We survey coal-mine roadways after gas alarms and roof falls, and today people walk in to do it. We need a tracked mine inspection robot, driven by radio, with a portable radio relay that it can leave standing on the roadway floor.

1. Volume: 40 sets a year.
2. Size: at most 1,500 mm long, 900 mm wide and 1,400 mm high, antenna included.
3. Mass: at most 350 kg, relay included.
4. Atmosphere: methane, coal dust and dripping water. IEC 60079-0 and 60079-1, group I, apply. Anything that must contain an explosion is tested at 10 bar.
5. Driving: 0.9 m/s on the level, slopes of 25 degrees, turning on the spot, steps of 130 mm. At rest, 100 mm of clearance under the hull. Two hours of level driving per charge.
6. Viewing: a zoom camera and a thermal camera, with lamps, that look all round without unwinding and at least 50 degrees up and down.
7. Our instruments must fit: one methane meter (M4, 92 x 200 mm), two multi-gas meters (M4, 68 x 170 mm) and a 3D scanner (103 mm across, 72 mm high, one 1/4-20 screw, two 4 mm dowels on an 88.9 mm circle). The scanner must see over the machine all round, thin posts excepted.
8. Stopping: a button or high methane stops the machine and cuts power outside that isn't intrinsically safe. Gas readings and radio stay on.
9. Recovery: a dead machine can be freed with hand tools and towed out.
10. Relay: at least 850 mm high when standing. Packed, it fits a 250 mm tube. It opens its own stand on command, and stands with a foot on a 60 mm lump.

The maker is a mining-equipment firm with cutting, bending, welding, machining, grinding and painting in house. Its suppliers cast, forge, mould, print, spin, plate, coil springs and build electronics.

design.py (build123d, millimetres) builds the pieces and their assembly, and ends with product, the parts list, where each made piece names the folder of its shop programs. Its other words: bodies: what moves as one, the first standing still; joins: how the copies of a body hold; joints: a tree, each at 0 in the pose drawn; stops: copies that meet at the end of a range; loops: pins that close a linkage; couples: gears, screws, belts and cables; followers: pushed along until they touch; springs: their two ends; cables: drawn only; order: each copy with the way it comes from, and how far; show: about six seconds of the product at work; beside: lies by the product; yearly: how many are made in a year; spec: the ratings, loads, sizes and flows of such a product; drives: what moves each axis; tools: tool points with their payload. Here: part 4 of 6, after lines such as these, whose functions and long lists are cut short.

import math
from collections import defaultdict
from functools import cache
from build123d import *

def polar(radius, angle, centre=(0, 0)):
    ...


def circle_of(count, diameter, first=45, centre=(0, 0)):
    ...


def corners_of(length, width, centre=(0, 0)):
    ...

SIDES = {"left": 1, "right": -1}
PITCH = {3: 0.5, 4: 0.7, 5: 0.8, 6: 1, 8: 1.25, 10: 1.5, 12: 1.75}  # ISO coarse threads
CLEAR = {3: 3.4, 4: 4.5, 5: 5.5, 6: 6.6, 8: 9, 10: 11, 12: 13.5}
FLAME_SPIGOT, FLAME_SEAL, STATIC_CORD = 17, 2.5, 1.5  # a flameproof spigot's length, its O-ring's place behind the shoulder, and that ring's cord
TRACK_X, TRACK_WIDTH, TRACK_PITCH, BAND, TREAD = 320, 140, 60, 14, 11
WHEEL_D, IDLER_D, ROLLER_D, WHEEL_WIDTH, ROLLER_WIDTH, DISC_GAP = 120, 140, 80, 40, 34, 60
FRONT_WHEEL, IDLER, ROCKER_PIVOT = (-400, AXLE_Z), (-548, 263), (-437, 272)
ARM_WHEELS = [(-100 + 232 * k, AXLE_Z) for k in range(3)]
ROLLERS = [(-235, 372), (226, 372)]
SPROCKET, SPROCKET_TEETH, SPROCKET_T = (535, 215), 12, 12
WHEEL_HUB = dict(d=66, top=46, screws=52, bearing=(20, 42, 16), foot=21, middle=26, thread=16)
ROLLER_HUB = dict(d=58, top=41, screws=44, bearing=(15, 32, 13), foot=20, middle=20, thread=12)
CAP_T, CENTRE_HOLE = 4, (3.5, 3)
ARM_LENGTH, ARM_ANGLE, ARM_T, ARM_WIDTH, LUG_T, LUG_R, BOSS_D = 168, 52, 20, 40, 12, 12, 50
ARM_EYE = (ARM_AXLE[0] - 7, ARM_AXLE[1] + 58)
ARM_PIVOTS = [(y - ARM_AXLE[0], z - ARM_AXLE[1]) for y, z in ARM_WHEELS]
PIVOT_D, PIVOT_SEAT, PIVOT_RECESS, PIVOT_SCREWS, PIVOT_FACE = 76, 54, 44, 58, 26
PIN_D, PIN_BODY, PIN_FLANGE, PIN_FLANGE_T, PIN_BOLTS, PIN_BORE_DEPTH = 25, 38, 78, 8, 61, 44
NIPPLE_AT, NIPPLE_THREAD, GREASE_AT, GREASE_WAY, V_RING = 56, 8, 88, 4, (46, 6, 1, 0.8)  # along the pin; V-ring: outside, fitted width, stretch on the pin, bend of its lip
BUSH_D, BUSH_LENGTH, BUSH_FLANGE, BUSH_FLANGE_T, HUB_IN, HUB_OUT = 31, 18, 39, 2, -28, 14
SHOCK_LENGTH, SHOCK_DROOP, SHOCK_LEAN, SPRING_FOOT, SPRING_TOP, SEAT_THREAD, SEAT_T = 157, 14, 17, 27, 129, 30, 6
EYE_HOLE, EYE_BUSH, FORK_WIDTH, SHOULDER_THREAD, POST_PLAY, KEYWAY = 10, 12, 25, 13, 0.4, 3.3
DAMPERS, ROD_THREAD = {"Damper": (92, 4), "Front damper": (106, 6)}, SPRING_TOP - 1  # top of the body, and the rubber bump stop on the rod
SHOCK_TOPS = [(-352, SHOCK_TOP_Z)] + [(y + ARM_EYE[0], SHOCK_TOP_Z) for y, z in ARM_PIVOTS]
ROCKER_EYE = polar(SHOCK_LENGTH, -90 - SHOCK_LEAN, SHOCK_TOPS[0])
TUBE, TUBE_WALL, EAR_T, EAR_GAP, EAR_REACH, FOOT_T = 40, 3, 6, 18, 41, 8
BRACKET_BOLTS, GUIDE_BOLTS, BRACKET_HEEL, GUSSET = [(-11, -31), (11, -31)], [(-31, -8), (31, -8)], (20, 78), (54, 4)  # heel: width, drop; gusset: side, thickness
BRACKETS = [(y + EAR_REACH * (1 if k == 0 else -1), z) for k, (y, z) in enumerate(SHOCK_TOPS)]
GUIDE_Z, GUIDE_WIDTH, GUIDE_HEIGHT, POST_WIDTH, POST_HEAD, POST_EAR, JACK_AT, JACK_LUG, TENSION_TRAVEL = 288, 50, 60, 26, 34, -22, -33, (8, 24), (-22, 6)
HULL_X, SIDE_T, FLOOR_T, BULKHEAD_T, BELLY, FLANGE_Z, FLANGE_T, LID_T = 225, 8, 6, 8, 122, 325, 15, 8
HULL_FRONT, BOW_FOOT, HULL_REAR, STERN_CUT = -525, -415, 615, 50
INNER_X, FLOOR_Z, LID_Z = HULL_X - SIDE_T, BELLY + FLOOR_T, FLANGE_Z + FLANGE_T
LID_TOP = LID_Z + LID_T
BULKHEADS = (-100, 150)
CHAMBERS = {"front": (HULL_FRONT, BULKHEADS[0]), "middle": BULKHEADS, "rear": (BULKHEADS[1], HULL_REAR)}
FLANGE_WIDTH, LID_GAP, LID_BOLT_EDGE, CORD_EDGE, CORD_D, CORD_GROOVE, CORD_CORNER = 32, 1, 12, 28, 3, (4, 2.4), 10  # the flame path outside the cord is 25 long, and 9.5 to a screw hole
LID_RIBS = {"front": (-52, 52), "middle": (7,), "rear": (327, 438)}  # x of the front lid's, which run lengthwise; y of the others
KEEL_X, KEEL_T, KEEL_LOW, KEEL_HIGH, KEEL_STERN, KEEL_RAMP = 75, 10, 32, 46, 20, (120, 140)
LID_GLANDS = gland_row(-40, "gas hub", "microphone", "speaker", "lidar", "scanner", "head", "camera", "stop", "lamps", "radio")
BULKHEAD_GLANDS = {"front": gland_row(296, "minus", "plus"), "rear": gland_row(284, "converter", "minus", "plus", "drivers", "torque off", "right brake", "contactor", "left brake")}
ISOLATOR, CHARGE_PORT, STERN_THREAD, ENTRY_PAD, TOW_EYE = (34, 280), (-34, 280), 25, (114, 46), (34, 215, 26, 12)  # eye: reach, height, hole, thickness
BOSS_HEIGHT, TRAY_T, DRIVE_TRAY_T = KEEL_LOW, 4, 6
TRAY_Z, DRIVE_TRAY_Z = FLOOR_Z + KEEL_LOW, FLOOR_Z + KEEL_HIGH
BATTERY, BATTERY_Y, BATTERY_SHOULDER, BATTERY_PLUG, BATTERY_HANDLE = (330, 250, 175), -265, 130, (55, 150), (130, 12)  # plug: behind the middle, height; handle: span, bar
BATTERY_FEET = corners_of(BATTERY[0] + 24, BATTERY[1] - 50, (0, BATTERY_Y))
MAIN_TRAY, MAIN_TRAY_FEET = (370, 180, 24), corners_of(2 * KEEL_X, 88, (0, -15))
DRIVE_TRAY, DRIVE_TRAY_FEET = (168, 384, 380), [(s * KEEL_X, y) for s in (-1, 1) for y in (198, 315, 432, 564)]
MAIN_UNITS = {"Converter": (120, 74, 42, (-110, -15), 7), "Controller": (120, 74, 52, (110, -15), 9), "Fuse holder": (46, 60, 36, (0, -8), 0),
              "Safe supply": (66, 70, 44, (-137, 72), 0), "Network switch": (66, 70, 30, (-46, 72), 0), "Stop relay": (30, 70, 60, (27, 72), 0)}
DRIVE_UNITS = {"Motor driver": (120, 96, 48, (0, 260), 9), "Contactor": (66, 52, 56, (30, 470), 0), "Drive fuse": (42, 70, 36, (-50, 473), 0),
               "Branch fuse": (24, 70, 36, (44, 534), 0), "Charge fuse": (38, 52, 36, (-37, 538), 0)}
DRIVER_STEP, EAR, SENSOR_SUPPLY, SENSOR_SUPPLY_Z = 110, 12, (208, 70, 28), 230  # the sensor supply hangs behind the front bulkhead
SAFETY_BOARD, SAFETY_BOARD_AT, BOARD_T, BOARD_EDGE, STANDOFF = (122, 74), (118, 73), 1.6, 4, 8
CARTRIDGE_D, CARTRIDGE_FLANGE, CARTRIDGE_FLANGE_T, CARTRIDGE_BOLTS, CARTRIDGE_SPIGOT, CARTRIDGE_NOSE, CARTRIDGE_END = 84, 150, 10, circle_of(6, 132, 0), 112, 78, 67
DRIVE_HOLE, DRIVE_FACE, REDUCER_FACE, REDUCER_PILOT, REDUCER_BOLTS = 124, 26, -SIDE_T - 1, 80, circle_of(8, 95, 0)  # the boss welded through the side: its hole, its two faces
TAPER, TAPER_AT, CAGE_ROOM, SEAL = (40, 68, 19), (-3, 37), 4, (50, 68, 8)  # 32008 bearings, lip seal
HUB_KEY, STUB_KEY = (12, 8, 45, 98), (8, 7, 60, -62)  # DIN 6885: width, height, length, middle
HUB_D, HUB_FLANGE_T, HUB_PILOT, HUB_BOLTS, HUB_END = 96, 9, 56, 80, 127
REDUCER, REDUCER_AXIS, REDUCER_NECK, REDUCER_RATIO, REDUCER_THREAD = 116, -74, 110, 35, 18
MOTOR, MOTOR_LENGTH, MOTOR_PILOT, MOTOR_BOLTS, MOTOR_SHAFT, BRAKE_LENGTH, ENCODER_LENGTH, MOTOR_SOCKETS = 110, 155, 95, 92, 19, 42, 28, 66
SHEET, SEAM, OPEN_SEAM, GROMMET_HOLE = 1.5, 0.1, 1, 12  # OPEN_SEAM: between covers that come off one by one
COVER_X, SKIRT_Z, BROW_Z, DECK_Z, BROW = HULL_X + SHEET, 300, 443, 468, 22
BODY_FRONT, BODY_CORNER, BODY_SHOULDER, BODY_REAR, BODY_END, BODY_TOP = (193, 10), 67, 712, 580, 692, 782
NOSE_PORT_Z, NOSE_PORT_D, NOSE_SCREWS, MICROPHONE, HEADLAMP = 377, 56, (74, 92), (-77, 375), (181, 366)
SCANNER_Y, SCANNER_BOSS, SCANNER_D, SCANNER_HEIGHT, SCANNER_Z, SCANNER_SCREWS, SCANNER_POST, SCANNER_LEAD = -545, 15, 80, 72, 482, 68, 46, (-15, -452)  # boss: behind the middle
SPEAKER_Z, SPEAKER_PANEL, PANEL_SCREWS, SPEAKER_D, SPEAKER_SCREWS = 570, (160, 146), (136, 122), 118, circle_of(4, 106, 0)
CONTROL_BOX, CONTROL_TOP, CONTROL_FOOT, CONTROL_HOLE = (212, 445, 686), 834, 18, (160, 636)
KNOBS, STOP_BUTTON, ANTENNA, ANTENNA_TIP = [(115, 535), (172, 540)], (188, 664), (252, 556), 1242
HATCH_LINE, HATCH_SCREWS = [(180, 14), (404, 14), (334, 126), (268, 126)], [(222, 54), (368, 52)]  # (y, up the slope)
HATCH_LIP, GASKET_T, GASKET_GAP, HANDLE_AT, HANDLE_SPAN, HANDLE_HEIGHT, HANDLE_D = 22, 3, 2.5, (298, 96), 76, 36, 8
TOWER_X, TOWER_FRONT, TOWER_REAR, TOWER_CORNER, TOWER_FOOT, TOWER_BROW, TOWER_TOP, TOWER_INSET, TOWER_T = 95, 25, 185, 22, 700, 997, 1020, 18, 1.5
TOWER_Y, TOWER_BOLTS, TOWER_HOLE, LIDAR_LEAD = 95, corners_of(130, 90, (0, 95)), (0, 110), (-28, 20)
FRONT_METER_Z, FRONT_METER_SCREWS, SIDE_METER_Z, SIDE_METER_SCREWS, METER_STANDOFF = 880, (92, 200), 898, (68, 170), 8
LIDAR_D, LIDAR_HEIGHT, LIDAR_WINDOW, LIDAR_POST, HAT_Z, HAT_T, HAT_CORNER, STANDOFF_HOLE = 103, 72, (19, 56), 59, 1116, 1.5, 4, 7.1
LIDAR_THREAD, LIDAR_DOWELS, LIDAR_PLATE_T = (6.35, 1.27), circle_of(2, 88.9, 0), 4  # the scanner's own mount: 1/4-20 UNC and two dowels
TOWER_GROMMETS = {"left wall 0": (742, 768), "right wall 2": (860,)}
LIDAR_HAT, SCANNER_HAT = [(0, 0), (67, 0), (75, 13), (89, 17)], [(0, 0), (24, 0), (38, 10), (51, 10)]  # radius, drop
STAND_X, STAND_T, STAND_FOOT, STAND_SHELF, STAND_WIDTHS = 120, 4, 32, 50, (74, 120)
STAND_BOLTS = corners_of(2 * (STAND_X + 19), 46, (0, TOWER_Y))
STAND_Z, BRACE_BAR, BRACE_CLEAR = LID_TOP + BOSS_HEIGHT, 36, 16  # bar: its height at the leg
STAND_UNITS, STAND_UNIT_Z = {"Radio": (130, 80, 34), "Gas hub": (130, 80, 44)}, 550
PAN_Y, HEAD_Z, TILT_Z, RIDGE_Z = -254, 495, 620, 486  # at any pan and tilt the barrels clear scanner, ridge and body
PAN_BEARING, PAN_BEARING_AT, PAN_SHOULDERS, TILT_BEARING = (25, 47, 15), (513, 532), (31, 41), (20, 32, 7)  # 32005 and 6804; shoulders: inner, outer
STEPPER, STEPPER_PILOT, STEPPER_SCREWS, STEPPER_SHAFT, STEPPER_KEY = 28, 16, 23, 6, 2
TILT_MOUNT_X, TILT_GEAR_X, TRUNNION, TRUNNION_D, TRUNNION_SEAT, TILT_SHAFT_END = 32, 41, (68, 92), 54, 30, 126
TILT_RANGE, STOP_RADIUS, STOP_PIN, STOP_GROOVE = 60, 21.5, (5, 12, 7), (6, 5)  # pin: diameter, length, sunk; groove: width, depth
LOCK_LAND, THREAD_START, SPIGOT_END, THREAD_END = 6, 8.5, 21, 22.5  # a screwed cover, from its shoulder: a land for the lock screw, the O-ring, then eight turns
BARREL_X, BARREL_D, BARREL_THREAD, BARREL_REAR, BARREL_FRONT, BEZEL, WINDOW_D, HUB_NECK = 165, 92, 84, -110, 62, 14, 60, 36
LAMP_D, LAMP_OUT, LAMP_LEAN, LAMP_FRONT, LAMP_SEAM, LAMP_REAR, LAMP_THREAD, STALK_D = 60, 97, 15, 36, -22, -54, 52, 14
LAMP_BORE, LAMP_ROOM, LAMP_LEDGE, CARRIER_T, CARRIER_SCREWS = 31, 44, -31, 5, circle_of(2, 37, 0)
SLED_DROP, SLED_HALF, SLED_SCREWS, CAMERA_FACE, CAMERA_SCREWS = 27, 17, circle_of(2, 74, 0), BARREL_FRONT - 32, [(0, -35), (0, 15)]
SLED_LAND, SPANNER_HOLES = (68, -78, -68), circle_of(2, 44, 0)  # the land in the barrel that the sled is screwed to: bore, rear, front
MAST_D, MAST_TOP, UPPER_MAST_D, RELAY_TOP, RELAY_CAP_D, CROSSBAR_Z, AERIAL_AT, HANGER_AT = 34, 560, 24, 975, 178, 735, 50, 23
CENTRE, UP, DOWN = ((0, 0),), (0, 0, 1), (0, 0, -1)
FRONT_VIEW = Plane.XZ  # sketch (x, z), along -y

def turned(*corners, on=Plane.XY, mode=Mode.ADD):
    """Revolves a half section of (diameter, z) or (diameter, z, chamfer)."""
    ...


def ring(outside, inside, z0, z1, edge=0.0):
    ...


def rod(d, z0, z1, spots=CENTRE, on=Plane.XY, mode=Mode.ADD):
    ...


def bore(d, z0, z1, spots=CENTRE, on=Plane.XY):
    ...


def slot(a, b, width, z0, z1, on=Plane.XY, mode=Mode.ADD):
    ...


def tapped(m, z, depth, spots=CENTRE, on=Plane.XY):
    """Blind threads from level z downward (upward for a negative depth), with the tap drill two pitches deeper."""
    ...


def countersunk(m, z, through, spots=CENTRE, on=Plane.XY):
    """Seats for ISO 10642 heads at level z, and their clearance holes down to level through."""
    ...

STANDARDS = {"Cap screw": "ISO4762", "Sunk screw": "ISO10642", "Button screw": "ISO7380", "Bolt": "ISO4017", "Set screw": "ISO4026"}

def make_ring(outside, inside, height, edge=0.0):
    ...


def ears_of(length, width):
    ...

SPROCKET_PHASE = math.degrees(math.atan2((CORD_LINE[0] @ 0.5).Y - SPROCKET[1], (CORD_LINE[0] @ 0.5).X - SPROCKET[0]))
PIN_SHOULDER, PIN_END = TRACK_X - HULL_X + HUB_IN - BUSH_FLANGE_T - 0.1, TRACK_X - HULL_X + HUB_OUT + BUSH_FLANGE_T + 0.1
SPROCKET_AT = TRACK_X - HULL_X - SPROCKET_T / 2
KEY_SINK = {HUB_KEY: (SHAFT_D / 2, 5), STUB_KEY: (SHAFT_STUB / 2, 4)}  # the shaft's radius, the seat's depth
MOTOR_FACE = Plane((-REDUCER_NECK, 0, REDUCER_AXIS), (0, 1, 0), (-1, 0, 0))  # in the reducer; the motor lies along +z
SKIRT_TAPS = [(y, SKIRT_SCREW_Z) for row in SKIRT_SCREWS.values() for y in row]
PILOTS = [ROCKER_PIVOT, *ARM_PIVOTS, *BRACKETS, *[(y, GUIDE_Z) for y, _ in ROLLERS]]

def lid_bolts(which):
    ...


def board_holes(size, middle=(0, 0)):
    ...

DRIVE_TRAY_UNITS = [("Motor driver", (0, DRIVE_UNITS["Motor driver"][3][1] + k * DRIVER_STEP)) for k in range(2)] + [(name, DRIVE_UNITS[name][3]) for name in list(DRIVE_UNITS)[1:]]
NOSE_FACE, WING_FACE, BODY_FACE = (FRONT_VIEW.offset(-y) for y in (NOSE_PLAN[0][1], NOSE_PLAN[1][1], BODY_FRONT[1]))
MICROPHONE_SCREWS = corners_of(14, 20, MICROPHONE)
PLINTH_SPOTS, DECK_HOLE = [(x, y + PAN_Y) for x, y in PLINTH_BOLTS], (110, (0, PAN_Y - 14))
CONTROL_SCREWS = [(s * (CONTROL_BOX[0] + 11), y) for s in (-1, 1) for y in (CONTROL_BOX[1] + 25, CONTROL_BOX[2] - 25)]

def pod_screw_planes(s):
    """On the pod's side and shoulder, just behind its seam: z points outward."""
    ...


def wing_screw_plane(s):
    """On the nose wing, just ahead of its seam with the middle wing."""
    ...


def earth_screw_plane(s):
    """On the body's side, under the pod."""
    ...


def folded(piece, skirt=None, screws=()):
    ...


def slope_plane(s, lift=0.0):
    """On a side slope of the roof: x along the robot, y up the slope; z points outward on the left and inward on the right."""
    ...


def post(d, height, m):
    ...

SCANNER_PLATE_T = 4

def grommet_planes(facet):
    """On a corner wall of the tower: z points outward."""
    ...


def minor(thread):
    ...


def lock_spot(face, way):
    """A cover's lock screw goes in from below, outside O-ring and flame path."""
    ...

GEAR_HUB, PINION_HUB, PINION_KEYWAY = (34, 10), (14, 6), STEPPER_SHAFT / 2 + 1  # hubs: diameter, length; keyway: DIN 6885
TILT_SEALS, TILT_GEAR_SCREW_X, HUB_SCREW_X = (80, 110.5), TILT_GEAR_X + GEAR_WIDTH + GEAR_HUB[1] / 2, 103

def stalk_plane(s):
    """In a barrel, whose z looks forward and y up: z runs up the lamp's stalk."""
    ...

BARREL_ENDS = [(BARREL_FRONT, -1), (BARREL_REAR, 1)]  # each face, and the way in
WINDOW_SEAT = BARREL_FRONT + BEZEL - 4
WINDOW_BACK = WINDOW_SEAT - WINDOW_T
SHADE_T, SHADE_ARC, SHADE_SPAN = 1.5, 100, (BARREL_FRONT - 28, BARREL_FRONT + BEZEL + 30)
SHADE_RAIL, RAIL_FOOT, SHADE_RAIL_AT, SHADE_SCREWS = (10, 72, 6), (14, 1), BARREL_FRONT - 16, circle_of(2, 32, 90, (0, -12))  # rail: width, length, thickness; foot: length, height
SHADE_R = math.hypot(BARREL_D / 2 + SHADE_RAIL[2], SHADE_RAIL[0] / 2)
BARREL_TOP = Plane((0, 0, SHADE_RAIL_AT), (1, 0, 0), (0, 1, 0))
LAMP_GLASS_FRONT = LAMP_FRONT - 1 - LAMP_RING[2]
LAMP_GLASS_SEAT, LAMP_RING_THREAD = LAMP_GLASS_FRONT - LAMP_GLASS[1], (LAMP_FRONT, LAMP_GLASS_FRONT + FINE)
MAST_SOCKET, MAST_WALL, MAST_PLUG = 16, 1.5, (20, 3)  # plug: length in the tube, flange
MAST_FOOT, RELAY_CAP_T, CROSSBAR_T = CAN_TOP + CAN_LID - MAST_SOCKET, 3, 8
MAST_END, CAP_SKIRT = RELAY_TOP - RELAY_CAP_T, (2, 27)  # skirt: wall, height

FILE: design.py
@cache
def make_upper_mast():
    return make_ring(UPPER_MAST_D, UPPER_MAST_D - 2 * MAST_WALL, MAST_END - MAST_PLUG[1] - MAST_TOP)


@cache
def make_mast_plug():
    (length, flange), d = MAST_PLUG, UPPER_MAST_D - 2 * MAST_WALL - 0.1
    with BuildPart() as part:
        turned((0, -flange - length), (d, -flange - length, 0.6), (d, -flange), (UPPER_MAST_D, -flange), (UPPER_MAST_D, 0, 0.3), (0, 0))
        tapped(6, 0, 14)
    return part.part


@cache
def make_relay_cap():
    with BuildPart() as part:
        ring(RELAY_CAP_D, CLEAR[6], 0, RELAY_CAP_T)
        countersunk(4, RELAY_CAP_T, 0, circle_of(2, 2 * HANGER_AT, 0))
    return part.part


@cache
def make_cap_skirt():
    return make_ring(RELAY_CAP_D, RELAY_CAP_D - 2 * CAP_SKIRT[0], CAP_SKIRT[1])


@cache
def make_hanger():
    return post(8, MAST_END - CROSSBAR_Z - CROSSBAR_T, 4)


@cache
def make_crossbar():
    with BuildPart() as part:
        slot((-AERIAL_AT, 0), (AERIAL_AT, 0), 18, 0, CROSSBAR_T)
        rod(UPPER_MAST_D + 12, 0, CROSSBAR_T)
        bore(UPPER_MAST_D + 0.4, 0, CROSSBAR_T)
        bore(CLEAR[4], 0, CROSSBAR_T, circle_of(2, 2 * HANGER_AT, 0))
        bore(8, 0, CROSSBAR_T, circle_of(2, 2 * AERIAL_AT, 0))
    return part.part


@cache
def make_relay_aerial():
    with BuildPart() as part:
        turned((0, -26), (6, -26), (6, -10), (8, -10), (8, 0), (13, 0), (13, 22), (15, 24), (15, MAST_END - CROSSBAR_Z - 14, 2), (0, MAST_END - CROSSBAR_Z - 14))
    return part.part


# ---------------------------------------------------------------- folded pieces without holes, and the mirrored pairs
@cache
def make_body_back():
    return folded("Body back")


@cache
def make_roof_recess():
    return folded("Roof recess")


@cache
def make_left_nose_wing():
    return folded("Left nose wing", "nose", [wing_screw_plane(1)])


@cache
def make_right_nose_wing():
    return folded("Right nose wing", "nose", [wing_screw_plane(-1)])


@cache
def make_left_middle_wing():
    return folded("Left middle wing", "middle")


@cache
def make_right_middle_wing():
    return folded("Right middle wing", "middle")


@cache
def make_left_flare():
    return folded("Left flare")


@cache
def make_right_flare():
    return folded("Right flare")


@cache
def make_left_body_side():
    return folded("Left body side", "body", [earth_screw_plane(1)])


@cache
def make_right_body_side():
    return folded("Right body side", "body", [earth_screw_plane(-1)])


@cache
def make_left_pod_nose():
    return folded("Left pod nose")


@cache
def make_right_pod_nose():
    return folded("Right pod nose")


@cache
def make_left_pod_front():
    return folded("Left pod front")


@cache
def make_right_pod_front():
    return folded("Right pod front")


@cache
def make_left_pod():
    return folded("Left pod", screws=pod_screw_planes(1))


@cache
def make_right_pod():
    return folded("Right pod", screws=pod_screw_planes(-1))


# ---------------------------------------------------------------- assembly: every copy's place, body, joins and step
places, bodies, standard = defaultdict(list), defaultdict(list, chassis=[]), {}
order, joins, joints, stops, loops, couples, followers, springs, drives = ([] for _ in range(9))
HERE, FLIP = Location(), Rot(180, 0, 0)


def xyz(v):
    return [round(c, 4) for c in v]


def axis_of(place):
    return xyz(place.z_axis.direction)


def outward(s, x, spot=(0, 0)):
    """At (y, z) = spot on side s, with z pointing away from the hull."""
    return Plane((s * x, *spot), (0, s, 0), (s, 0, 0)).location


def abreast(x, spot=(0, 0)):
    """For plates that serve on either side: x along the robot, y up."""
    return outward(1, x, spot)


def on(place, spots, z=0.0, flip=False):
    return [place * Pos(*spot, z) * (FLIP if flip else HERE) for spot in spots]


def enlist(name, place, body):
    places[name].append(place)
    bodies[body].append(f"{name}-{len(places[name])}")
    return bodies[body][-1]


def move(way, travel):
    return {"path": [xyz(leg) for leg in way]} if isinstance(way[0], tuple) else {"from": xyz(way), "travel": travel}


def fit(steps, name, spots, body="chassis", way=None, travel=150, **held):
    """One step: a copy at each spot, coming from its own +z unless way is given. weld=[copies], press=[copies] and so on join it."""
    several = isinstance(spots, list)
    spots = spots if several else [spots]
    names = [enlist(name, spot, body) for spot in spots]
    steps.append({"put": names, **(move(way or axis_of(spots[0]), travel) if steps else {})})
    joins.extend([copy, other, how] for how, others in held.items() for other in others for copy in names)
    return names if several else names[0]


def fit_unit(steps, parts, way, travel=150):
    """The parts (name, place, body) of one bought unit, in one step."""
    names = [enlist(*part) for part in parts]
    steps.append({"put": names, **(move(way, travel) if steps else {})})
    return names


def aside(steps, name, way, travel=400):
    """The steps of a group that is built on the bench, then fitted as one."""
    group = []
    steps += [{"group": name, "steps": group}, {"put": [f"@{name}"], **move(way, travel)}]
    return group


def screws(steps, kind, m, length, spots, body="chassis", **more):
    # screws without a lock nut are set with threadlocker, which also seals those that pass a wall; it is no join of its own here
    standard[name := f"{kind} M{m}x{length}"] = {"bought": f"{STANDARDS[kind]} M{m}x{length}"}
    return fit(steps, name, spots, body, **{"travel": length + 10, **more})


def bearing(steps, name, place, inner_body, outer_body, way=None, housing=None):
    inner, outer = fit_unit(steps, [(f"{name} inner ring", place, inner_body), (f"{name} outer ring", place, outer_body)], way or axis_of(place))
    if housing:
        joins.append([outer, housing, "press"])
    return inner, outer


def hinge(name, parent, place, **more):
    joints.append({"name": name, "type": "hinge", "on": parent, "moves": name, "at": xyz(place.position), "axis": axis_of(place), **more})


SENSOR_SUPPLY_AT = Plane((0, BULKHEADS[0] + BULKHEAD_T / 2, SENSOR_SUPPLY_Z), (-1, 0, 0), (0, 1, 0)).location


def fit_hull():
    """The weldment is stress-relieved; then its flange, seats and threads are machined, and each chamber is tested with water."""
    floor, sides = fit(order, "Hull floor", HERE), []
    keels = fit(order, "Keel rib", [abreast(s * KEEL_X) for s in (-1, 1)], way=UP, travel=300, weld=[floor])
    fit(order, "Entry pad", FRONT_VIEW.offset(FLOOR_T - HULL_REAR).location, weld=[floor], way=((0, -40, 0), (0, 0, 200)))
    fit(order, "Tow eye", [abreast(s * (INNER_X - TOW_EYE[3]), (HULL_REAR, TOW_EYE[1])) for s in (-1, 1)], way=(0, 1, 0), weld=[floor])
    fit(order, "Weld boss", on(HERE, BATTERY_FEET, FLOOR_Z), travel=300, weld=[floor])
    for (side, s), x in zip(SIDES.items(), (INNER_X, -HULL_X)):
        bench = aside(order, f"{side} hull side", (s, 0, 0), 150)
        sides.append(fit(bench, "Hull side", abreast(x), weld=[floor]))
        for name, spots in (("Pivot pad", PILOTS[:4]), ("Bracket pad", BRACKETS), ("Guide pad", PILOTS[-2:])):
            fit(bench, name, [outward(s, INNER_X, spot) for spot in spots], way=(-s, 0, 0), travel=40, weld=sides[-1:])
        fit(bench, "Skirt boss", [outward(s, HULL_X, spot) for spot in SKIRT_TAPS], way=(-s, 0, 0), travel=40, weld=sides[-1:])
        fit(bench, "Cartridge boss", outward(s, HULL_X, SPROCKET), travel=40, weld=sides[-1:])
    walls = [fit(order, name, FRONT_VIEW.offset(-y).location, way=UP, travel=300, weld=[floor, *sides, *keels]) for name, y in zip(("Front bulkhead", "Rear bulkhead"), BULKHEADS)]
    fit(order, "Skirt boss", on(SENSOR_SUPPLY_AT, ears_of(*SENSOR_SUPPLY[:2])), way=(0, -1, 0), travel=40, weld=walls[:1])
    fit(order, "Hull flange", Pos(0, 0, FLANGE_Z), weld=[floor, *sides, *walls])
    for side, s in zip(sides, SIDES.values()):
        fit(order, "Pilot", [outward(s, HULL_X, spot) for spot in PILOTS], travel=40, press=[side])


def fit_wheel_pair(steps, later, label, kind, middle, carrier, body):
    """An axle pressed through its carrier, and a disc on a double-row bearing at each end; the outer one goes on later, after the track."""
    size, hub = ("Roller", ROLLER_HUB) if kind == "Roller" else ("Wheel", WHEEL_HUB)
    fit(steps, f"{size} axle", middle, body, press=[carrier])
    for end, face, when in (("outer", middle, later), ("inner", middle * FLIP, steps)):
        name, at = f"{label} {end}", face * Pos(0, 0, DISC_GAP / 2)
        wheel = aside(when, name, axis_of(at), 80)
        bearing(wheel, f"{size} bearing", at * Pos(0, 0, hub["foot"]), body, name, housing=fit(wheel, kind, at, name))
        fit(when, f"Thin nut M{hub['thread']}", at * Pos(0, 0, hub["foot"] + hub["bearing"][2]), body, travel=40)
        fit(when, f"{size} cap", at * Pos(0, 0, hub["top"]), name, travel=40)
        screws(when, "Sunk screw", 4, 12, on(at, circle_of(4, hub["screws"]), hub["top"] + CAP_T), name)
        hinge(name, body, abreast(at.position.X, (at.position.Y, at.position.Z)))


def swing_of(pivot, eye, top, stroke):
    """The arm's and the damper's angle at which the damper has closed by stroke."""
    bearing_of = lambda a, b: math.degrees(math.atan2(b[1] - a[1], b[0] - a[0]))
    lever, base = math.dist(pivot, eye), math.dist(pivot, top)
    opening = lambda length: math.degrees(math.acos((lever ** 2 + base ** 2 - length ** 2) / (2 * lever * base)))
    swing = opening(SHOCK_LENGTH) - opening(SHOCK_LENGTH - stroke)
    return round(swing, 2), round(bearing_of(top, polar(lever, bearing_of(pivot, eye) + swing, pivot)) - bearing_of(top, eye), 2)

def fit_station(side, s, k, later):
    """A pivot pin, its arm (the front one is the rocker) with wheels and shock absorber, and the shock's bracket."""
    pivot, top, out = ([ROCKER_PIVOT] + ARM_PIVOTS)[k], SHOCK_TOPS[k], (s, 0, 0)
    eye = (pivot[0] + ARM_EYE[0], pivot[1] + ARM_EYE[1]) if k else ROCKER_EYE
    arm, rod_body, damper = (f"{side} {name}" for name in (f"arm {k}" if k else "rocker", f"shock {k}", f"damper {k}"))
    wall, centre = outward(s, HULL_X, pivot), outward(s, TRACK_X, pivot)
    bench = aside(order, f"{side} pin {k}", out, 150)
    fit(bench, "Pivot pin", wall)
    fit(bench, "Grease nipple", wall * FRONT_VIEW.location * Pos(0, NIPPLE_AT, PIN_BODY / 2), travel=40)
    fit(bench, "V-ring", centre * Pos(0, 0, HUB_IN), travel=80)
    screws(order, "Cap screw", 8, 16, on(wall, circle_of(4, PIN_BOLTS), PIN_FLANGE_T), travel=130)
    bench = aside(order, arm, out, 250)
    plate = fit(bench, "Swing arm" if k else "Rocker", abreast(s * TRACK_X, pivot), arm)
    hub = fit(bench, "Pivot hub", centre, arm, press=[plate])
    for place in (centre * Pos(0, 0, HUB_OUT), centre * Pos(0, 0, HUB_IN) * FLIP):
        fit(bench, "Pivot bush", place, arm, press=[hub])
    fit(bench, "Eye bush", outward(s, TRACK_X - LUG_T / 2, eye), arm, travel=40, press=[plate])
    along = (Vector(0, *top) - Vector(0, *eye)).normalized()
    line = Plane((s * TRACK_X, *eye), out, along).location
    shock, kind = aside(bench, damper, tuple(along), 60), "Damper" if k else "Front damper"
    body_top, buffer = DAMPERS[kind]
    tube, piston, bump = fit_unit(shock, [(f"{kind} body", line, damper), (f"{kind} rod", line, rod_body), (f"{kind} buffer", line * Pos(0, 0, ROD_THREAD - buffer), rod_body)], UP)
    spring = fit(shock, ("Front spring", "Spring", "Spring", "Rear spring")[k], line * Pos(0, 0, SPRING_FOOT), damper, travel=180)
    fit(shock, "Spring seat" if k else "Front spring seat", line * Pos(0, 0, SPRING_TOP), rod_body)
    fit(bench, "Lower shock pin", outward(s, TRACK_X + FORK_WIDTH / 2, eye), damper, travel=50)
    fit(bench, "Lock nut M8", outward(s, TRACK_X - FORK_WIDTH / 2, eye) * FLIP, damper, travel=30)
    for name, kind, spot in [(f"wheel {k}", "Road wheel", ARM_WHEELS[k - 1])] if k else [("wheel 0", "Road wheel", FRONT_WHEEL), ("idler", "Idler", IDLER)]:
        fit_wheel_pair(bench, later, f"{side} {name}", kind, outward(s, TRACK_X, spot), plate, arm)
    fit(order, "Pivot washer", wall * Pos(0, 0, PIN_END))
    screws(order, "Sunk screw", 8, 20, wall * Pos(0, 0, PIN_END + 6), travel=100)
    fit(order, "Pivot cap", centre * Pos(0, 0, PIVOT_FACE), arm)
    screws(order, "Sunk screw", 4, 12, on(centre, circle_of(4, PIVOT_SCREWS), PIVOT_FACE + CAP_T), arm, travel=80)
    root, bracket = outward(s, HULL_X, BRACKETS[k]), aside(bench, f"{side} bracket {k}", UP, 150)
    foot = fit(bracket, "Bracket foot", root)
    box = fit(bracket, "Bracket tube", root * Pos(0, 0, FOOT_T), weld=[foot])
    fit(bracket, "Bracket gusset", root * Plane((0, -TUBE / 2, FOOT_T), (0, 0, 1), (1, 0, 0)).location, way=DOWN, weld=[box, foot])
    toward_eye = Rot(0, 0, 180 * ((k == 0) == (s > 0)))
    fit(bracket, "Outer ear", outward(s, TRACK_X + EAR_GAP / 2, BRACKETS[k]) * toward_eye, weld=[box])
    fit(bracket, "Inner ear", outward(s, TRACK_X - EAR_GAP / 2 - EAR_T, BRACKETS[k]) * toward_eye, way=UP, weld=[box])
    fit(bench, "Upper shock pin", outward(s, TRACK_X + EAR_GAP / 2 + EAR_T, top), travel=120)
    fit(bench, "Lock nut M8", outward(s, TRACK_X - EAR_GAP / 2 - EAR_T, top) * FLIP, way=((-20 * s, 0, 0), (0, 0, 150)))
    screws(order, "Cap screw", 8, 16, on(root, BRACKET_BOLTS, FOOT_T), travel=200)
    stroke = [-SHOCK_DROOP, ROD_THREAD - buffer - body_top]
    swing, lean = zip(*[swing_of(pivot, eye, top, end) for end in stroke])
    hinge(arm, "chassis", abreast(s * TRACK_X, pivot), range=list(swing))
    hinge(rod_body, "chassis", abreast(s * TRACK_X, top), range=[min(0, *lean), max(0, *lean)])
    joints.append({"name": damper, "type": "slide", "on": rod_body, "moves": damper, "at": xyz(line.position), "axis": xyz(along), "range": stroke})
    loops.append({"between": [damper, arm], "at": xyz(line.position), "axis": [1, 0, 0]})
    stops.extend([{"joint": arm, "at": swing[0], "between": [tube, piston]}, {"joint": arm, "at": swing[1], "between": [tube, bump]}])
    springs.append({"copy": spring, "from": [damper, xyz(line.position + along * SPRING_FOOT)], "to": [rod_body, xyz(line.position + along * SPRING_TOP)]})


JACK_LENGTH, BOLT_HEAD = 70, 5.3


def fit_tensioner(side, s, k, later):
    (y, z), slide, jack, lock = ROLLERS[k], f"{side} tension {k}", f"{side} jack {k}", f"{side} lock nut {k}"
    root, bench = outward(s, HULL_X, (y, GUIDE_Z)), aside(order, f"{side} guide {k}", (s, 0, 0), 250)
    box = fit(bench, "Guide tube", root * Pos(0, 0, FOOT_T), weld=[fit(bench, "Guide foot", root)])
    guide = fit(bench, "Post guide", abreast(s * TRACK_X, (y, GUIDE_Z)), way=(s, 0, 0), weld=[box])
    screws(order, "Cap screw", 8, 16, on(root, GUIDE_BOLTS, FOOT_T), travel=200)
    head = Pos(s * TRACK_X, y + JACK_AT, z + POST_EAR - BOLT_HEAD)
    screw = screws(order, "Bolt", 8, JACK_LENGTH, head, jack, travel=120)
    nut = fit(order, "Lock nut M8", Pos(s * TRACK_X, y + JACK_AT, GUIDE_Z + JACK_LUG[0]) * FLIP, lock, way=((0, 0, -24), (120 * s, 0, 0)))
    bench = aside(order, slide, UP, 150)
    post = fit(bench, "Tension post", abreast(s * TRACK_X, (y, z)), slide)
    fit_wheel_pair(bench, later, f"{side} roller {k}", "Roller", outward(s, TRACK_X, (y, z)), post, slide)
    turns = lambda travel: round(360 * travel / PITCH[8])
    joints.append({"name": jack, "type": "screw", "on": "chassis", "moves": jack, "at": xyz(head.position), "axis": UP, "pitch": PITCH[8], "range": [turns(GUIDE_Z + JACK_LUG[1] - head.position.Z), turns(TENSION_TRAVEL[1])],
                   "after": {lock: -turns(TENSION_TRAVEL[1]) - 360}, "holds_by": [nut, guide]})
    # the nut is run up against the guide; its nylon ring keeps it there
    joints.append({"name": lock, "type": "screw", "on": jack, "moves": lock, "at": xyz(head.position), "axis": UP, "pitch": PITCH[8], "range": [-6480, 0], "comes_out": True, "holds_by": [nut, screw]})
    joints.append({"name": slide, "type": "slide", "on": "chassis", "moves": slide, "at": [s * TRACK_X, y, z], "axis": UP, "range": list(TENSION_TRAVEL)})
    followers.append({"joint": slide, "between": [post, screw], "toward": -1})


def fit_drive(side, s, later):
    sprocket, rotor, out = f"{side} sprocket", f"{side} rotor", (s, 0, 0)
    wall = outward(s, HULL_X, SPROCKET)
    turning, motor = wall * Rot(0, 0, 90 + s * (SPROCKET_PHASE - 90)), wall * Rot(0, 0, 90 - 90 * s) * MOTOR_FACE.location
    key_place = lambda key: turning * Plane((KEY_SINK[key][0] - KEY_SINK[key][1], 0, key[3]), (0, 0, 1), (1, 0, 0)).location
    unit, casing = aside(order, f"{side} gear motor", ((-4 * s, 0, 0), (0, 0, 25), (0, -14, 0), (-36 * s, 0, 0), (0, 0, 300))), motor * Rot(0, 0, -90 * s)  # its sockets look up
    _, output, pinion = fit_unit(unit, [("Reducer case", wall * Rot(0, 0, 90 - 90 * s), "chassis"), ("Reducer output", turning, sprocket), ("Reducer input", motor, rotor)], UP)
    stator, shaft, *_ = fit_unit(unit, [("Motor stator", casing, "chassis"), ("Motor rotor", motor, rotor), ("Motor brake", casing * Pos(0, 0, MOTOR_LENGTH), "chassis"),
                                        ("Motor encoder", casing * Pos(0, 0, MOTOR_LENGTH + BRAKE_LENGTH), "chassis")], axis_of(motor))
    screws(unit, "Cap screw", 8, 25, on(motor, corners_of(MOTOR_BOLTS, MOTOR_BOLTS), 12), travel=250)
    screws(order, "Cap screw", 8, 25, on(wall, REDUCER_BOLTS), travel=160)
    bench = aside(order, f"{side} cartridge", out, 320)
    housing = fit(bench, "Cartridge", wall)
    bearing(bench, "Taper bearing", wall * Pos(0, 0, TAPER_AT[1]), sprocket, "chassis", housing=housing)
    fit(bench, "Drive shaft", turning, sprocket, travel=200)
    fit(bench, "Shaft spacer", turning * Pos(0, 0, TAPER_AT[0] + TAPER[2]), sprocket, way=(-s, 0, 0))
    bearing(bench, "Taper bearing", wall * Pos(0, 0, TAPER_AT[0]), sprocket, "chassis", (-s, 0, 0), housing)
    fit(bench, "Shaft nut", turning * Pos(0, 0, TAPER_AT[0]) * FLIP, sprocket)
    fit(bench, "Lip seal", wall * Pos(0, 0, CARTRIDGE_END - SEAL[2] - 1), press=[housing])
    fit(bench, "Reducer key", key_place(STUB_KEY), sprocket, travel=80)
    fit(bench, "Sprocket key", key_place(HUB_KEY), sprocket, travel=80)
    fit(bench, "Cartridge seal", wall * Pos(0, 0, DRIVE_FACE - FLAME_SEAL), way=(-s, 0, 0))
    screws(order, "Cap screw", 10, 25, on(wall, CARTRIDGE_BOLTS, DRIVE_FACE + CARTRIDGE_FLANGE_T), travel=160)
    bench = aside(later, sprocket, out, 200)  # the endless track is laid round the sprocket, and both slide on from the side while a strap draws the rocker in
    hub = fit(bench, "Sprocket hub", turning, sprocket)
    wheel = fit(bench, "Sprocket", turning * Pos(0, 0, SPROCKET_AT), sprocket, way=(-s, 0, 0))
    fit(bench, "Tow bush", turning * Pos(0, 0, SPROCKET_AT), sprocket, way=(-s, 0, 0), press=[hub])
    screws(bench, "Cap screw", 8, 20, on(turning, circle_of(6, HUB_BOLTS), SPROCKET_AT + SPROCKET_T + HUB_FLANGE_T), sprocket)
    track = enlist("Track", abreast(s * TRACK_X), "chassis")
    bench.append({"put": [track], "in_place": "wound"})
    fit(later, "End plate", turning * Pos(0, 0, HUB_END), sprocket)
    screws(later, "Bolt", 12, 30, turning * Pos(0, 0, HUB_END + 6), sprocket, travel=80)
    hinge(sprocket, "chassis", abreast(s * TRACK_X, SPROCKET))
    hinge(rotor, "chassis", motor)
    couples.append({"follows": rotor, "drive": sprocket, "ratio": REDUCER_RATIO, "between": [pinion, output], "unit": True})
    drives.append({"joint": sprocket, "by": [stator, shaft], "rated": 152, "peak": 300, "speed": 514, "brake": True})  # 4.8 N m at 3000 rpm through 35:1; the driver limits the peak
    return wheel, track


def fit_running_gear(side, s):
    later = []
    sprocket, track = fit_drive(side, s, later)
    for k in range(4):
        fit_station(side, s, k, later)
    for k in range(2):
        fit_tensioner(side, s, k, later)
    order.extend(later)
    for joint in [j["name"] for j in joints if j["name"].startswith(side) and j["name"].endswith(("outer", "inner"))]:
        disc = next(copy for copy in bodies[joint] if copy.startswith(("Road wheel-", "Idler-", "Roller-")))
        couples.append({"follows": joint, "drive": f"{side} sprocket", "between": [disc, sprocket], "belt": track})


def fit_board(steps, name, place, size, carrier, body="chassis"):
    """A board on four clinched standoffs; place is the carrier's far face."""
    fit(steps, "Standoff M3", on(place, board_holes(size)), body, way=(tuple(Vector(axis_of(place)) * -12), (0, 0, 150)) if body == "pan" else DOWN, travel=30, press=[carrier])
    fit(steps, name, place * Pos(0, 0, STANDOFF), body, travel=60)
    screws(steps, "Cap screw", 3, 6, on(place, board_holes(size), STANDOFF + BOARD_T), body)


def fit_case(steps, name, size, place, length=8):
    fit(steps, name, place)
    screws(steps, "Cap screw", 4, length, on(place, ears_of(*size[:2]), 3), travel=100)


def fit_glands(steps, row, place_of, **more):
    for m in sorted({m for m, _ in row.values()}):
        fit(steps, f"Gland M{m}", place_of([spot for size, spot in row.values() if size == m]), **more)


def fit_inside():
    rearward = lambda y: lambda spots: [FRONT_VIEW.offset(-y).location * Pos(spot) * FLIP for spot in spots]
    for y, row in zip(BULKHEADS, BULKHEAD_GLANDS.values()):
        fit_glands(order, row, rearward(y + BULKHEAD_T / 2), way=((0, 50, 0), (0, 0, 200)))
    for name, spot in (("Isolator", ISOLATOR), ("Charging socket", CHARGE_PORT)):
        fit(order, name, rearward(HULL_REAR)([spot]))
    fit(order, "Battery", Pos(0, BATTERY_Y, TRAY_Z), travel=300)
    screws(order, "Cap screw", 6, 12, on(HERE, BATTERY_FEET, TRAY_Z + 4), travel=250)
    fit(order, "Sensor supply", SENSOR_SUPPLY_AT, way=((0, 60, 0), (0, 0, 200)))
    screws(order, "Cap screw", 5, 10, on(SENSOR_SUPPLY_AT, ears_of(*SENSOR_SUPPLY[:2]), 3), way=((0, 60, 0), (0, 0, 200)))
    bench = aside(order, "main tray", UP, 300)
    fit_board(bench, "Safety board", Pos(*SAFETY_BOARD_AT, TRAY_Z), SAFETY_BOARD, fit(bench, "Main tray", Pos(0, 0, TRAY_Z)))
    for name, size in MAIN_UNITS.items():
        fit_case(bench, name, size, Pos(*size[3], TRAY_Z + TRAY_T))
    screws(order, "Cap screw", 5, 12, on(HERE, MAIN_TRAY_FEET, TRAY_Z + TRAY_T), travel=250)
    bench = aside(order, "drive tray", ((0, -4, 0), (0, 0, 300)))
    fit(bench, "Drive tray", Pos(0, 0, DRIVE_TRAY_Z))
    for name, middle in DRIVE_TRAY_UNITS:
        fit_case(bench, name, DRIVE_UNITS[name], Pos(*middle, DRIVE_TRAY_Z + DRIVE_TRAY_T))
    screws(order, "Cap screw", 5, 16, on(HERE, DRIVE_TRAY_FEET, DRIVE_TRAY_Z + DRIVE_TRAY_T), travel=250)
    for which, ends in CHAMBERS.items():
        fit(order, f"{which.title()} lid cord", Pos(0, 0, LID_Z - CORD_GROOVE[1] / 2))
        bench = aside(order, f"{which} lid", UP, 150)
        plate = fit(bench, f"{which.title()} lid", Pos(0, 0, LID_Z))
        ribs = [abreast(at, (sum(ends) / 2, LID_TOP)) if which == "front" else FRONT_VIEW.offset(-at).location * Pos(0, LID_TOP) for at in LID_RIBS[which]]
        fit(bench, "Front lid rib" if which == "front" else "Lid rib", ribs, way=UP, weld=[plate])
        if which == "front":
            fit(bench, "Head pillar", on(HERE, PLINTH_SPOTS, LID_TOP), weld=[plate])
        if which == "middle":
            fit(bench, "Weld boss", on(HERE, STAND_BOLTS, LID_TOP), weld=[plate])
            fit_glands(bench, LID_GLANDS, lambda spots: on(HERE, spots, LID_TOP))
        screws(order, "Cap screw", 8, 16, on(HERE, lid_bolts(which), LID_TOP), travel=150)  # class 12.9, tightened to 28 N m


TOWER_FACES = {"front": Plane((0, TOWER_FRONT + TOWER_T, FRONT_METER_Z), (1, 0, 0), (0, -1, 0)).location,
               **{side: outward(s, TOWER_X - TOWER_T, (TOWER_Y, SIDE_METER_Z)) for side, s in SIDES.items()}}  # on the inside of the walls


def fit_tower():
    bench = aside(order, "tower", UP, 300)
    back = fit(bench, "Tower back", HERE)
    for side in SIDES:
        fit(bench, "Standoff M4", on(TOWER_FACES[side], corners_of(*SIDE_METER_SCREWS)), way=((-12 * SIDES[side], 0, 0), (0, -200, 0)), press=[back])
    panel = aside(bench, "tower front", (0, -1, 0), 100)
    front = fit(panel, "Tower front", HERE, weld=[back])
    fit(panel, "Standoff M4", on(TOWER_FACES["front"], corners_of(*FRONT_METER_SCREWS)), way=(0, 1, 0), press=[front])
    top, cap = Pos(0, TOWER_Y, TOWER_TOP), aside(bench, "tower roof", UP, 100)
    roof = fit(cap, "Tower roof", HERE, weld=[front, back])
    plate, under = fit(cap, "Lidar plate", top * Pos(0, 0, -TOWER_T), way=DOWN, weld=[roof]), top * Pos(0, 0, -TOWER_T - LIDAR_PLATE_T)
    fit(bench, "Tower floor", Pos(0, 0, TOWER_FOOT), way=DOWN, weld=[front, back])
    fit(bench, "Lidar dowel", on(under, LIDAR_DOWELS), press=[plate])
    for facet, wall in zip(TOWER_GROMMETS, (front, back)):
        fit(bench, "Grommet", [plane.location for plane in grommet_planes(facet)], travel=30, snap=[wall])
    fit_unit(bench, [("Lidar", top, "chassis"), ("Lidar window", top * Pos(0, 0, LIDAR_WINDOW[0]), "chassis")], UP)
    fit(bench, "Lidar screw", under * FLIP, travel=360)
    fit(bench, "Lidar post", top * Pos(0, LIDAR_POST, 0))
    screws(bench, "Cap screw", 5, 16, under * Pos(0, LIDAR_POST, 0) * FLIP, travel=360)
    stand = aside(bench, "tower stand", DOWN, 150)
    brace = fit(stand, "Tower brace", FRONT_VIEW.offset(-TOWER_Y).location * Pos(0, (STAND_Z + TOWER_FOOT) / 2))
    for s in SIDES.values():
        fit(stand, "Tower leg", Pos(0, TOWER_Y) * Rot(0, 0, 90 - 90 * s), way=(s, 0, 0), weld=[brace])
    screws(bench, "Cap screw", 6, 10, on(HERE, TOWER_BOLTS, TOWER_FOOT - STAND_T, flip=True), travel=380)
    screws(order, "Cap screw", 6, 12, on(HERE, STAND_BOLTS, STAND_Z + STAND_T))
    for (name, size), s in zip(STAND_UNITS.items(), SIDES.values()):
        fit_case(order, name, size, outward(s, STAND_X, (TOWER_Y, STAND_UNIT_Z)) * Rot(0, 0, 90))


def fit_meters():
    crown = Pos(0, TOWER_Y, HAT_Z)
    bench = aside(order, "lidar hat", UP, 150)
    fit(bench, "Hat buffer", crown, way=DOWN, glue=[fit(bench, "Lidar hat", crown * FLIP)])
    fit(order, "Hat stud", crown * Pos(0, LIDAR_POST, HAT_T))
    at = TOWER_FACES["front"] * Pos(0, 0, METER_STANDOFF)
    lamps = [("Alarm lamp", at * Plane((x, -80, 18), (1, 0, 0), (0, -1, 0)).location, "chassis") for x in (-28, 28)]
    fit_unit(order, [("Methane meter", at, "chassis"), ("Methane display", at, "chassis"), ("Meter sounder", at * Pos(0, -48, 54), "chassis"), *lamps], (0, -1, 0))
    screws(order, "Button screw", 4, 10, on(at, corners_of(*FRONT_METER_SCREWS), 3), travel=100)
    for side in SIDES:
        at = TOWER_FACES[side] * Pos(0, 0, METER_STANDOFF)
        lights = [("Meter light", at * Pos(x, y, 72), "chassis") for x, y in [(x, y) for x in (-38, 38) for y in (2, -12, -26)] + [(-24, 8), (24, 8)]]
        fit_unit(order, [("Air meter", at, "chassis"), ("Air display", at, "chassis"), *lights], UP, 250)
        screws(order, "Button screw", 4, 10, on(at, corners_of(*SIDE_METER_SCREWS), 3), travel=200)


def panel_part(steps, name, place, lens=None, nut_way=None):
    """A fitting with an M16 stem through a panel, and its nut."""
    fit_unit(steps, [(name, place, "chassis")] + ([(lens, place * Pos(0, 0, 23), "chassis")] if lens else []), axis_of(place), 60)
    fit(steps, "Thin nut M16", place * Pos(0, 0, -SHEET) * FLIP, way=nut_way, travel=40)


SPEAKER = BODY_FACE.location * Pos(0, SPEAKER_Z)


def fit_body_cover():
    bench = aside(order, "body cover", UP, 900)
    top = fit(bench, "Body top", HERE)
    fit(bench, "Clinch nut", on(HERE, CONTROL_SCREWS, BODY_TOP - SHEET, flip=True), press=[top])
    panel = aside(bench, "body front", (0, -1, 0), 150)
    front = fit(panel, "Body front", HERE, weld=[top])
    fit(panel, "Clinch nut", on(SPEAKER, corners_of(*PANEL_SCREWS), -SHEET, flip=True), press=[front])
    back = fit(bench, "Body back", HERE, way=(0, 1, 0), weld=[top])
    for side, s in SIDES.items():
        Side, out = side.title(), (s, 0, 0)
        wall = fit(bench, f"{Side} body side", HERE, way=out, weld=[top, front, back])
        pod = aside(bench, f"{side} pod", out, 150)
        nose = fit(pod, f"{Side} pod nose", HERE, weld=[wall, top])
        for plane in pod_screw_planes(s):
            fit(pod, "Pod strap", plane.location, way=(0, 1, 0), weld=[nose])
        fit(pod, f"{Side} pod front", HERE, way=(0, -1, 0), weld=[nose, wall])
        fit(pod, f"{Side} pod", HERE, way=(0, 1, 0), weld=[wall, top, back])
        for plane in pod_screw_planes(s):
            screws(pod, "Button screw", 5, 8, plane.location)
    hood = aside(bench, "roof", UP, 150)
    roof = fit(hood, "Roof", HERE, weld=[top])
    fit(hood, "Roof recess", HERE, way=DOWN, weld=[roof, top])
    slopes = {s: slope_plane(s).location for s in SIDES.values()}
    facing = lambda s, spot, lift: slopes[s] * Pos(*spot, s * lift) * (HERE if s > 0 else FLIP)
    for s in slopes:
        fit(hood, "Clinch nut", [facing(s, spot, -SHEET) * FLIP for spot in HATCH_SCREWS], press=[roof])
    for (side, s) in SIDES.items():
        out = axis_of(facing(s, (0, 0), 0))
        door = aside(bench, f"{side} hatch", out, 100)
        plate = fit(door, "Hatch", slope_plane(s, GASKET_GAP + SHEET / 2).location)
        fit(door, "Hatch handle", facing(s, HANDLE_AT, GASKET_GAP + SHEET), weld=[plate])
        fit(door, "Hatch gasket", slope_plane(s, GASKET_GAP - GASKET_T / 2).location, way=[-c for c in out], glue=[plate])
        fit(bench, "Hatch latch", facing(s, HATCH_SCREWS[0], GASKET_GAP + SHEET))
        screws(bench, "Button screw", 5, 10, facing(s, HATCH_SCREWS[1], GASKET_GAP + SHEET))
        screws(bench, "Button screw", 5, 10, earth_screw_plane(s).location, travel=100)
        fit(bench, "Lock nut M5", earth_screw_plane(s).offset(-SHEET).location * FLIP, way=((-30 * s, 0, 0), (0, 0, -200)))
    box = aside(bench, "control box", UP, 100)
    fit(box, "Control box", HERE)
    for name, spot in (("Selector", KNOBS[0]), ("Selector", KNOBS[1]), ("Stop button", STOP_BUTTON)):
        panel_part(box, name, Pos(*spot, CONTROL_TOP))
    screws(bench, "Button screw", 5, 8, on(HERE, CONTROL_SCREWS, BODY_TOP + SHEET), travel=100)
    panel_part(bench, "Antenna", Pos(*ANTENNA, BODY_TOP), nut_way=((0, 0, -60), (-100, -100, 0), (0, 0, -500)))


def fit_middle_cover():
    """After the head, the nose cover and the speaker panel it comes off for the battery, while tower and body cover stay."""
    bench = aside(order, "middle cover", ((0, 0, 180), (0, -300, 0)))
    deck = fit(bench, "Middle deck", HERE)
    for side, s in SIDES.items():
        flare = fit(bench, f"{side.title()} flare", HERE, way=(s, 0, 0), weld=[deck])
        wing = fit(bench, f"{side.title()} middle wing", HERE, way=(s, 0, 0), weld=[deck, flare])
        fit(bench, "Pod strap", wing_screw_plane(s).location, way=(0, -1, 0), weld=[wing])
    fit(bench, "Ridge", HERE, weld=[deck])
    bench = aside(order, "speaker", ((0, -70, 0), (0, 0, 300)))
    fit(bench, "Speaker panel", SPEAKER)
    fit(bench, "Speaker", SPEAKER, way=(0, 1, 0))
    screws(bench, "Button screw", 4, 8, on(SPEAKER, SPEAKER_SCREWS, SHEET))
    screws(order, "Button screw", 5, 8, on(SPEAKER, corners_of(*PANEL_SCREWS), SHEET), travel=100)


def fit_nose_cover():
    bench = aside(order, "nose cover", UP, 400)
    deck = fit(bench, "Nose deck", HERE)
    front = fit(bench, "Nose front", HERE, way=(0, -1, 0), weld=[deck])
    for side, s in SIDES.items():
        fit(bench, f"{side.title()} nose wing", HERE, way=(s, 0, 0), weld=[deck, front])
    fit(bench, "Grommet", Pos(*SCANNER_LEAD, DECK_Z), travel=30, snap=[deck])
    stand, at = aside(bench, "scanner stand", UP, 100), Pos(0, SCANNER_Y, SCANNER_Z)
    fit(stand, "Scanner plate", at, weld=[fit(stand, "Scanner boss", Pos(0, SCANNER_Y + SCANNER_BOSS, DECK_Z), weld=[deck])])
    fit(stand, "Scanner post", at * Pos(0, SCANNER_POST, 0))
    screws(stand, "Button screw", 4, 12, at * Pos(0, SCANNER_POST, -SCANNER_PLATE_T) * FLIP)
    fit(bench, "Scanner", at)
    screws(bench, "Button screw", 4, 8, on(at, corners_of(SCANNER_SCREWS, SCANNER_SCREWS), 4), travel=100)
    brim = SCANNER_HEIGHT + 1 + SCANNER_HAT[-1][1]
    fit(bench, "Scanner hat", at * Pos(0, 0, brim) * FLIP, way=UP)
    screws(bench, "Button screw", 4, 10, at * Pos(0, SCANNER_POST, SCANNER_HEIGHT + 1 + HAT_T))
    port = NOSE_FACE.location * Pos(0, NOSE_PORT_Z)
    fit(bench, "Driving camera", port * Pos(0, 0, -SHEET), way=(0, 1, 0), travel=400)
    screws(bench, "Button screw", 5, 10, on(port, corners_of(*NOSE_SCREWS)))
    fit(bench, "Microphone", NOSE_FACE.location * Pos(MICROPHONE))
    screws(bench, "Button screw", 3, 8, on(NOSE_FACE.location, MICROPHONE_SCREWS, 2))
    fit(bench, "Lock nut M3", on(NOSE_FACE.location, MICROPHONE_SCREWS, -SHEET, flip=True), travel=300)
    for s in SIDES.values():
        panel_part(bench, "Headlamp", WING_FACE.location * Pos(s * HEADLAMP[0], HEADLAMP[1]), "Headlamp glass")


def fit_stepper(steps, name, place, parent, axis, teeth_at, way, **holding):
    """The geared stepper of one axis; returns what fits its pinion."""
    body = f"{axis} pinion"
    case, shaft = fit_unit(steps, [(f"{name} case", place[0], parent), (f"{name} shaft", place[1], body)], way)
    hinge(body, parent, place[0] if axis == "tilt" else place[0] * FLIP)
    # pan: 0.08 N m through 51:1 and 70:18, 65% efficient; tilt: 0.18 N m through a self-locking 50:1 worm and 70:18, 29% efficient
    drives.append({"joint": axis, "by": [case, shaft], "rated": 10, "peak": 12, "speed": 10, **holding})

    def fit_pinion():
        pinion = fit(steps, "Pinion", place[1] * Pos(0, 0, teeth_at), body)
        screws(steps, "Set screw", 3, 4, place[1] * Plane((-STEPPER_SHAFT / 2 - 3.5, 0, teeth_at - PINION_HUB[1] / 2), z_dir=(-1, 0, 0)).location, body, travel=40)
        return pinion
    return fit_pinion


def seal_place(place, face, way):
    return place * Pos(0, 0, face + way * (LOCK_LAND + THREAD_START) / 2)


def lock_cover(steps, place, thread, end, length):
    screws(steps, "Set screw", 3, length, on(place * FRONT_VIEW.location, [lock_spot(*end)], (thread + 1) / 2 - 0.01 + length), "tilt")

def fit_barrel(steps, side, s):
    at = Plane((s * BARREL_X, PAN_Y, TILT_Z), (1, 0, 0), (0, -1, 0)).location
    shaft, lamp = Plane((0, PAN_Y, TILT_Z), (0, 0, 1), (s, 0, 0)).location, at * Rot(0, 0, s * LAMP_LEAN) * Pos(0, LAMP_OUT)
    bench, back = aside(steps, f"{side} barrel", (s, 0, 0), 100), (0, 1, 0)
    tube = fit(bench, f"{side.title()} barrel", at, "tilt")
    hub = fit(bench, "Barrel hub", shaft, "tilt", (-s, 0, 0), weld=[tube])
    stalk = fit(bench, "Lamp stalk", at * stalk_plane(s).location * Pos(0, 0, minor(BARREL_THREAD) / 2 - 0.5), "tilt", weld=[tube])
    housing = fit(bench, "Lamp body", lamp, "tilt", axis_of(at * stalk_plane(s).location), weld=[stalk])
    fit(bench, "Shade rail", at * BARREL_TOP.offset(BARREL_D / 2).location, "tilt", axis_of(at), weld=[tube])
    fit(bench, "Sun shade", at, "tilt")
    screws(bench, "Button screw", 4, 6, on(at * BARREL_TOP.location, SHADE_SCREWS, SHADE_R + SHADE_T), "tilt")
    fit(bench, "Stop pin", shaft * Pos(-STOP_RADIUS, 0, TRUNNION[1] + 1 + STOP_PIN[2] - STOP_PIN[1]), "tilt", (-s, 0, 0), 30, press=[hub])
    fit(bench, "Lamp glass", lamp * Pos(0, 0, LAMP_GLASS_SEAT), "tilt", glue=[housing])
    fit(bench, "Lamp ring", lamp * Pos(0, 0, LAMP_GLASS_FRONT), "tilt")  # screwed into the wet cement, which locks it
    group = aside(bench, f"{side} lamp", back, 120)  # it slides in without turning, while its lead is drawn down the stalk
    fit(group, "Lamp carrier", lamp * Pos(0, 0, LAMP_LEDGE), "tilt")
    fit(group, "Lamp module", lamp * Pos(0, 0, LAMP_LEDGE), "tilt")
    screws(bench, "Cap screw", 3, 10, on(lamp, CARRIER_SCREWS, LAMP_LEDGE - CARRIER_T, flip=True), "tilt", travel=120)
    fit(bench, "Lamp seal", seal_place(lamp, LAMP_SEAM, -1), "tilt", back)
    fit(bench, "Lamp back", lamp * Rot(0, 0, -45 * s), "tilt", back)
    lock_cover(bench, lamp * Rot(0, 0, -45 * s), LAMP_THREAD, (LAMP_SEAM, -1), 6)
    screws(steps, "Set screw", 6, 16, Pos(s * HUB_SCREW_X, PAN_Y, TILT_Z + TILT_BEARING[0] / 2 - 1.01 + 16), "tilt", travel=150)
    group = aside(bench, f"{side} bezel", axis_of(at), 80)
    bezel = fit(group, "Bezel", at, "tilt")
    fit(group, "Barrel seal", seal_place(at, *BARREL_ENDS[0]), "tilt", back)
    if s < 0:
        fit(group, "Window guard", at * Pos(0, 0, WINDOW_SEAT), "tilt", back, glue=[bezel])
    fit(group, "Camera window" if s > 0 else "Germanium window", at * Pos(0, 0, WINDOW_BACK), "tilt", back, glue=[bezel])
    fit(group, "Window ring", at * Pos(0, 0, WINDOW_BACK) * FLIP, "tilt")
    group = aside(bench, f"{side} camera", back, 220)  # it slides in level, and is plugged before the cap goes on
    fit(group, "Camera sled", at, "tilt")
    fit(group, "Zoom camera" if s > 0 else "Thermal camera", at, "tilt", UP)
    screws(group, "Button screw", 4, 8, on(at * FRONT_VIEW.location, CAMERA_SCREWS, SLED_DROP + SHEET), "tilt")
    screws(bench, "Button screw", 3, 8, on(at, SLED_SCREWS, SLED_LAND[1] - SHEET, flip=True), "tilt", travel=60)
    group = aside(bench, f"{side} barrel cap", back, 80)
    fit(group, "Barrel cap", at, "tilt")
    fit(group, "Barrel seal", seal_place(at, *BARREL_ENDS[1]), "tilt")
    for end in BARREL_ENDS:
        lock_cover(bench, at, BARREL_THREAD, end, 4)
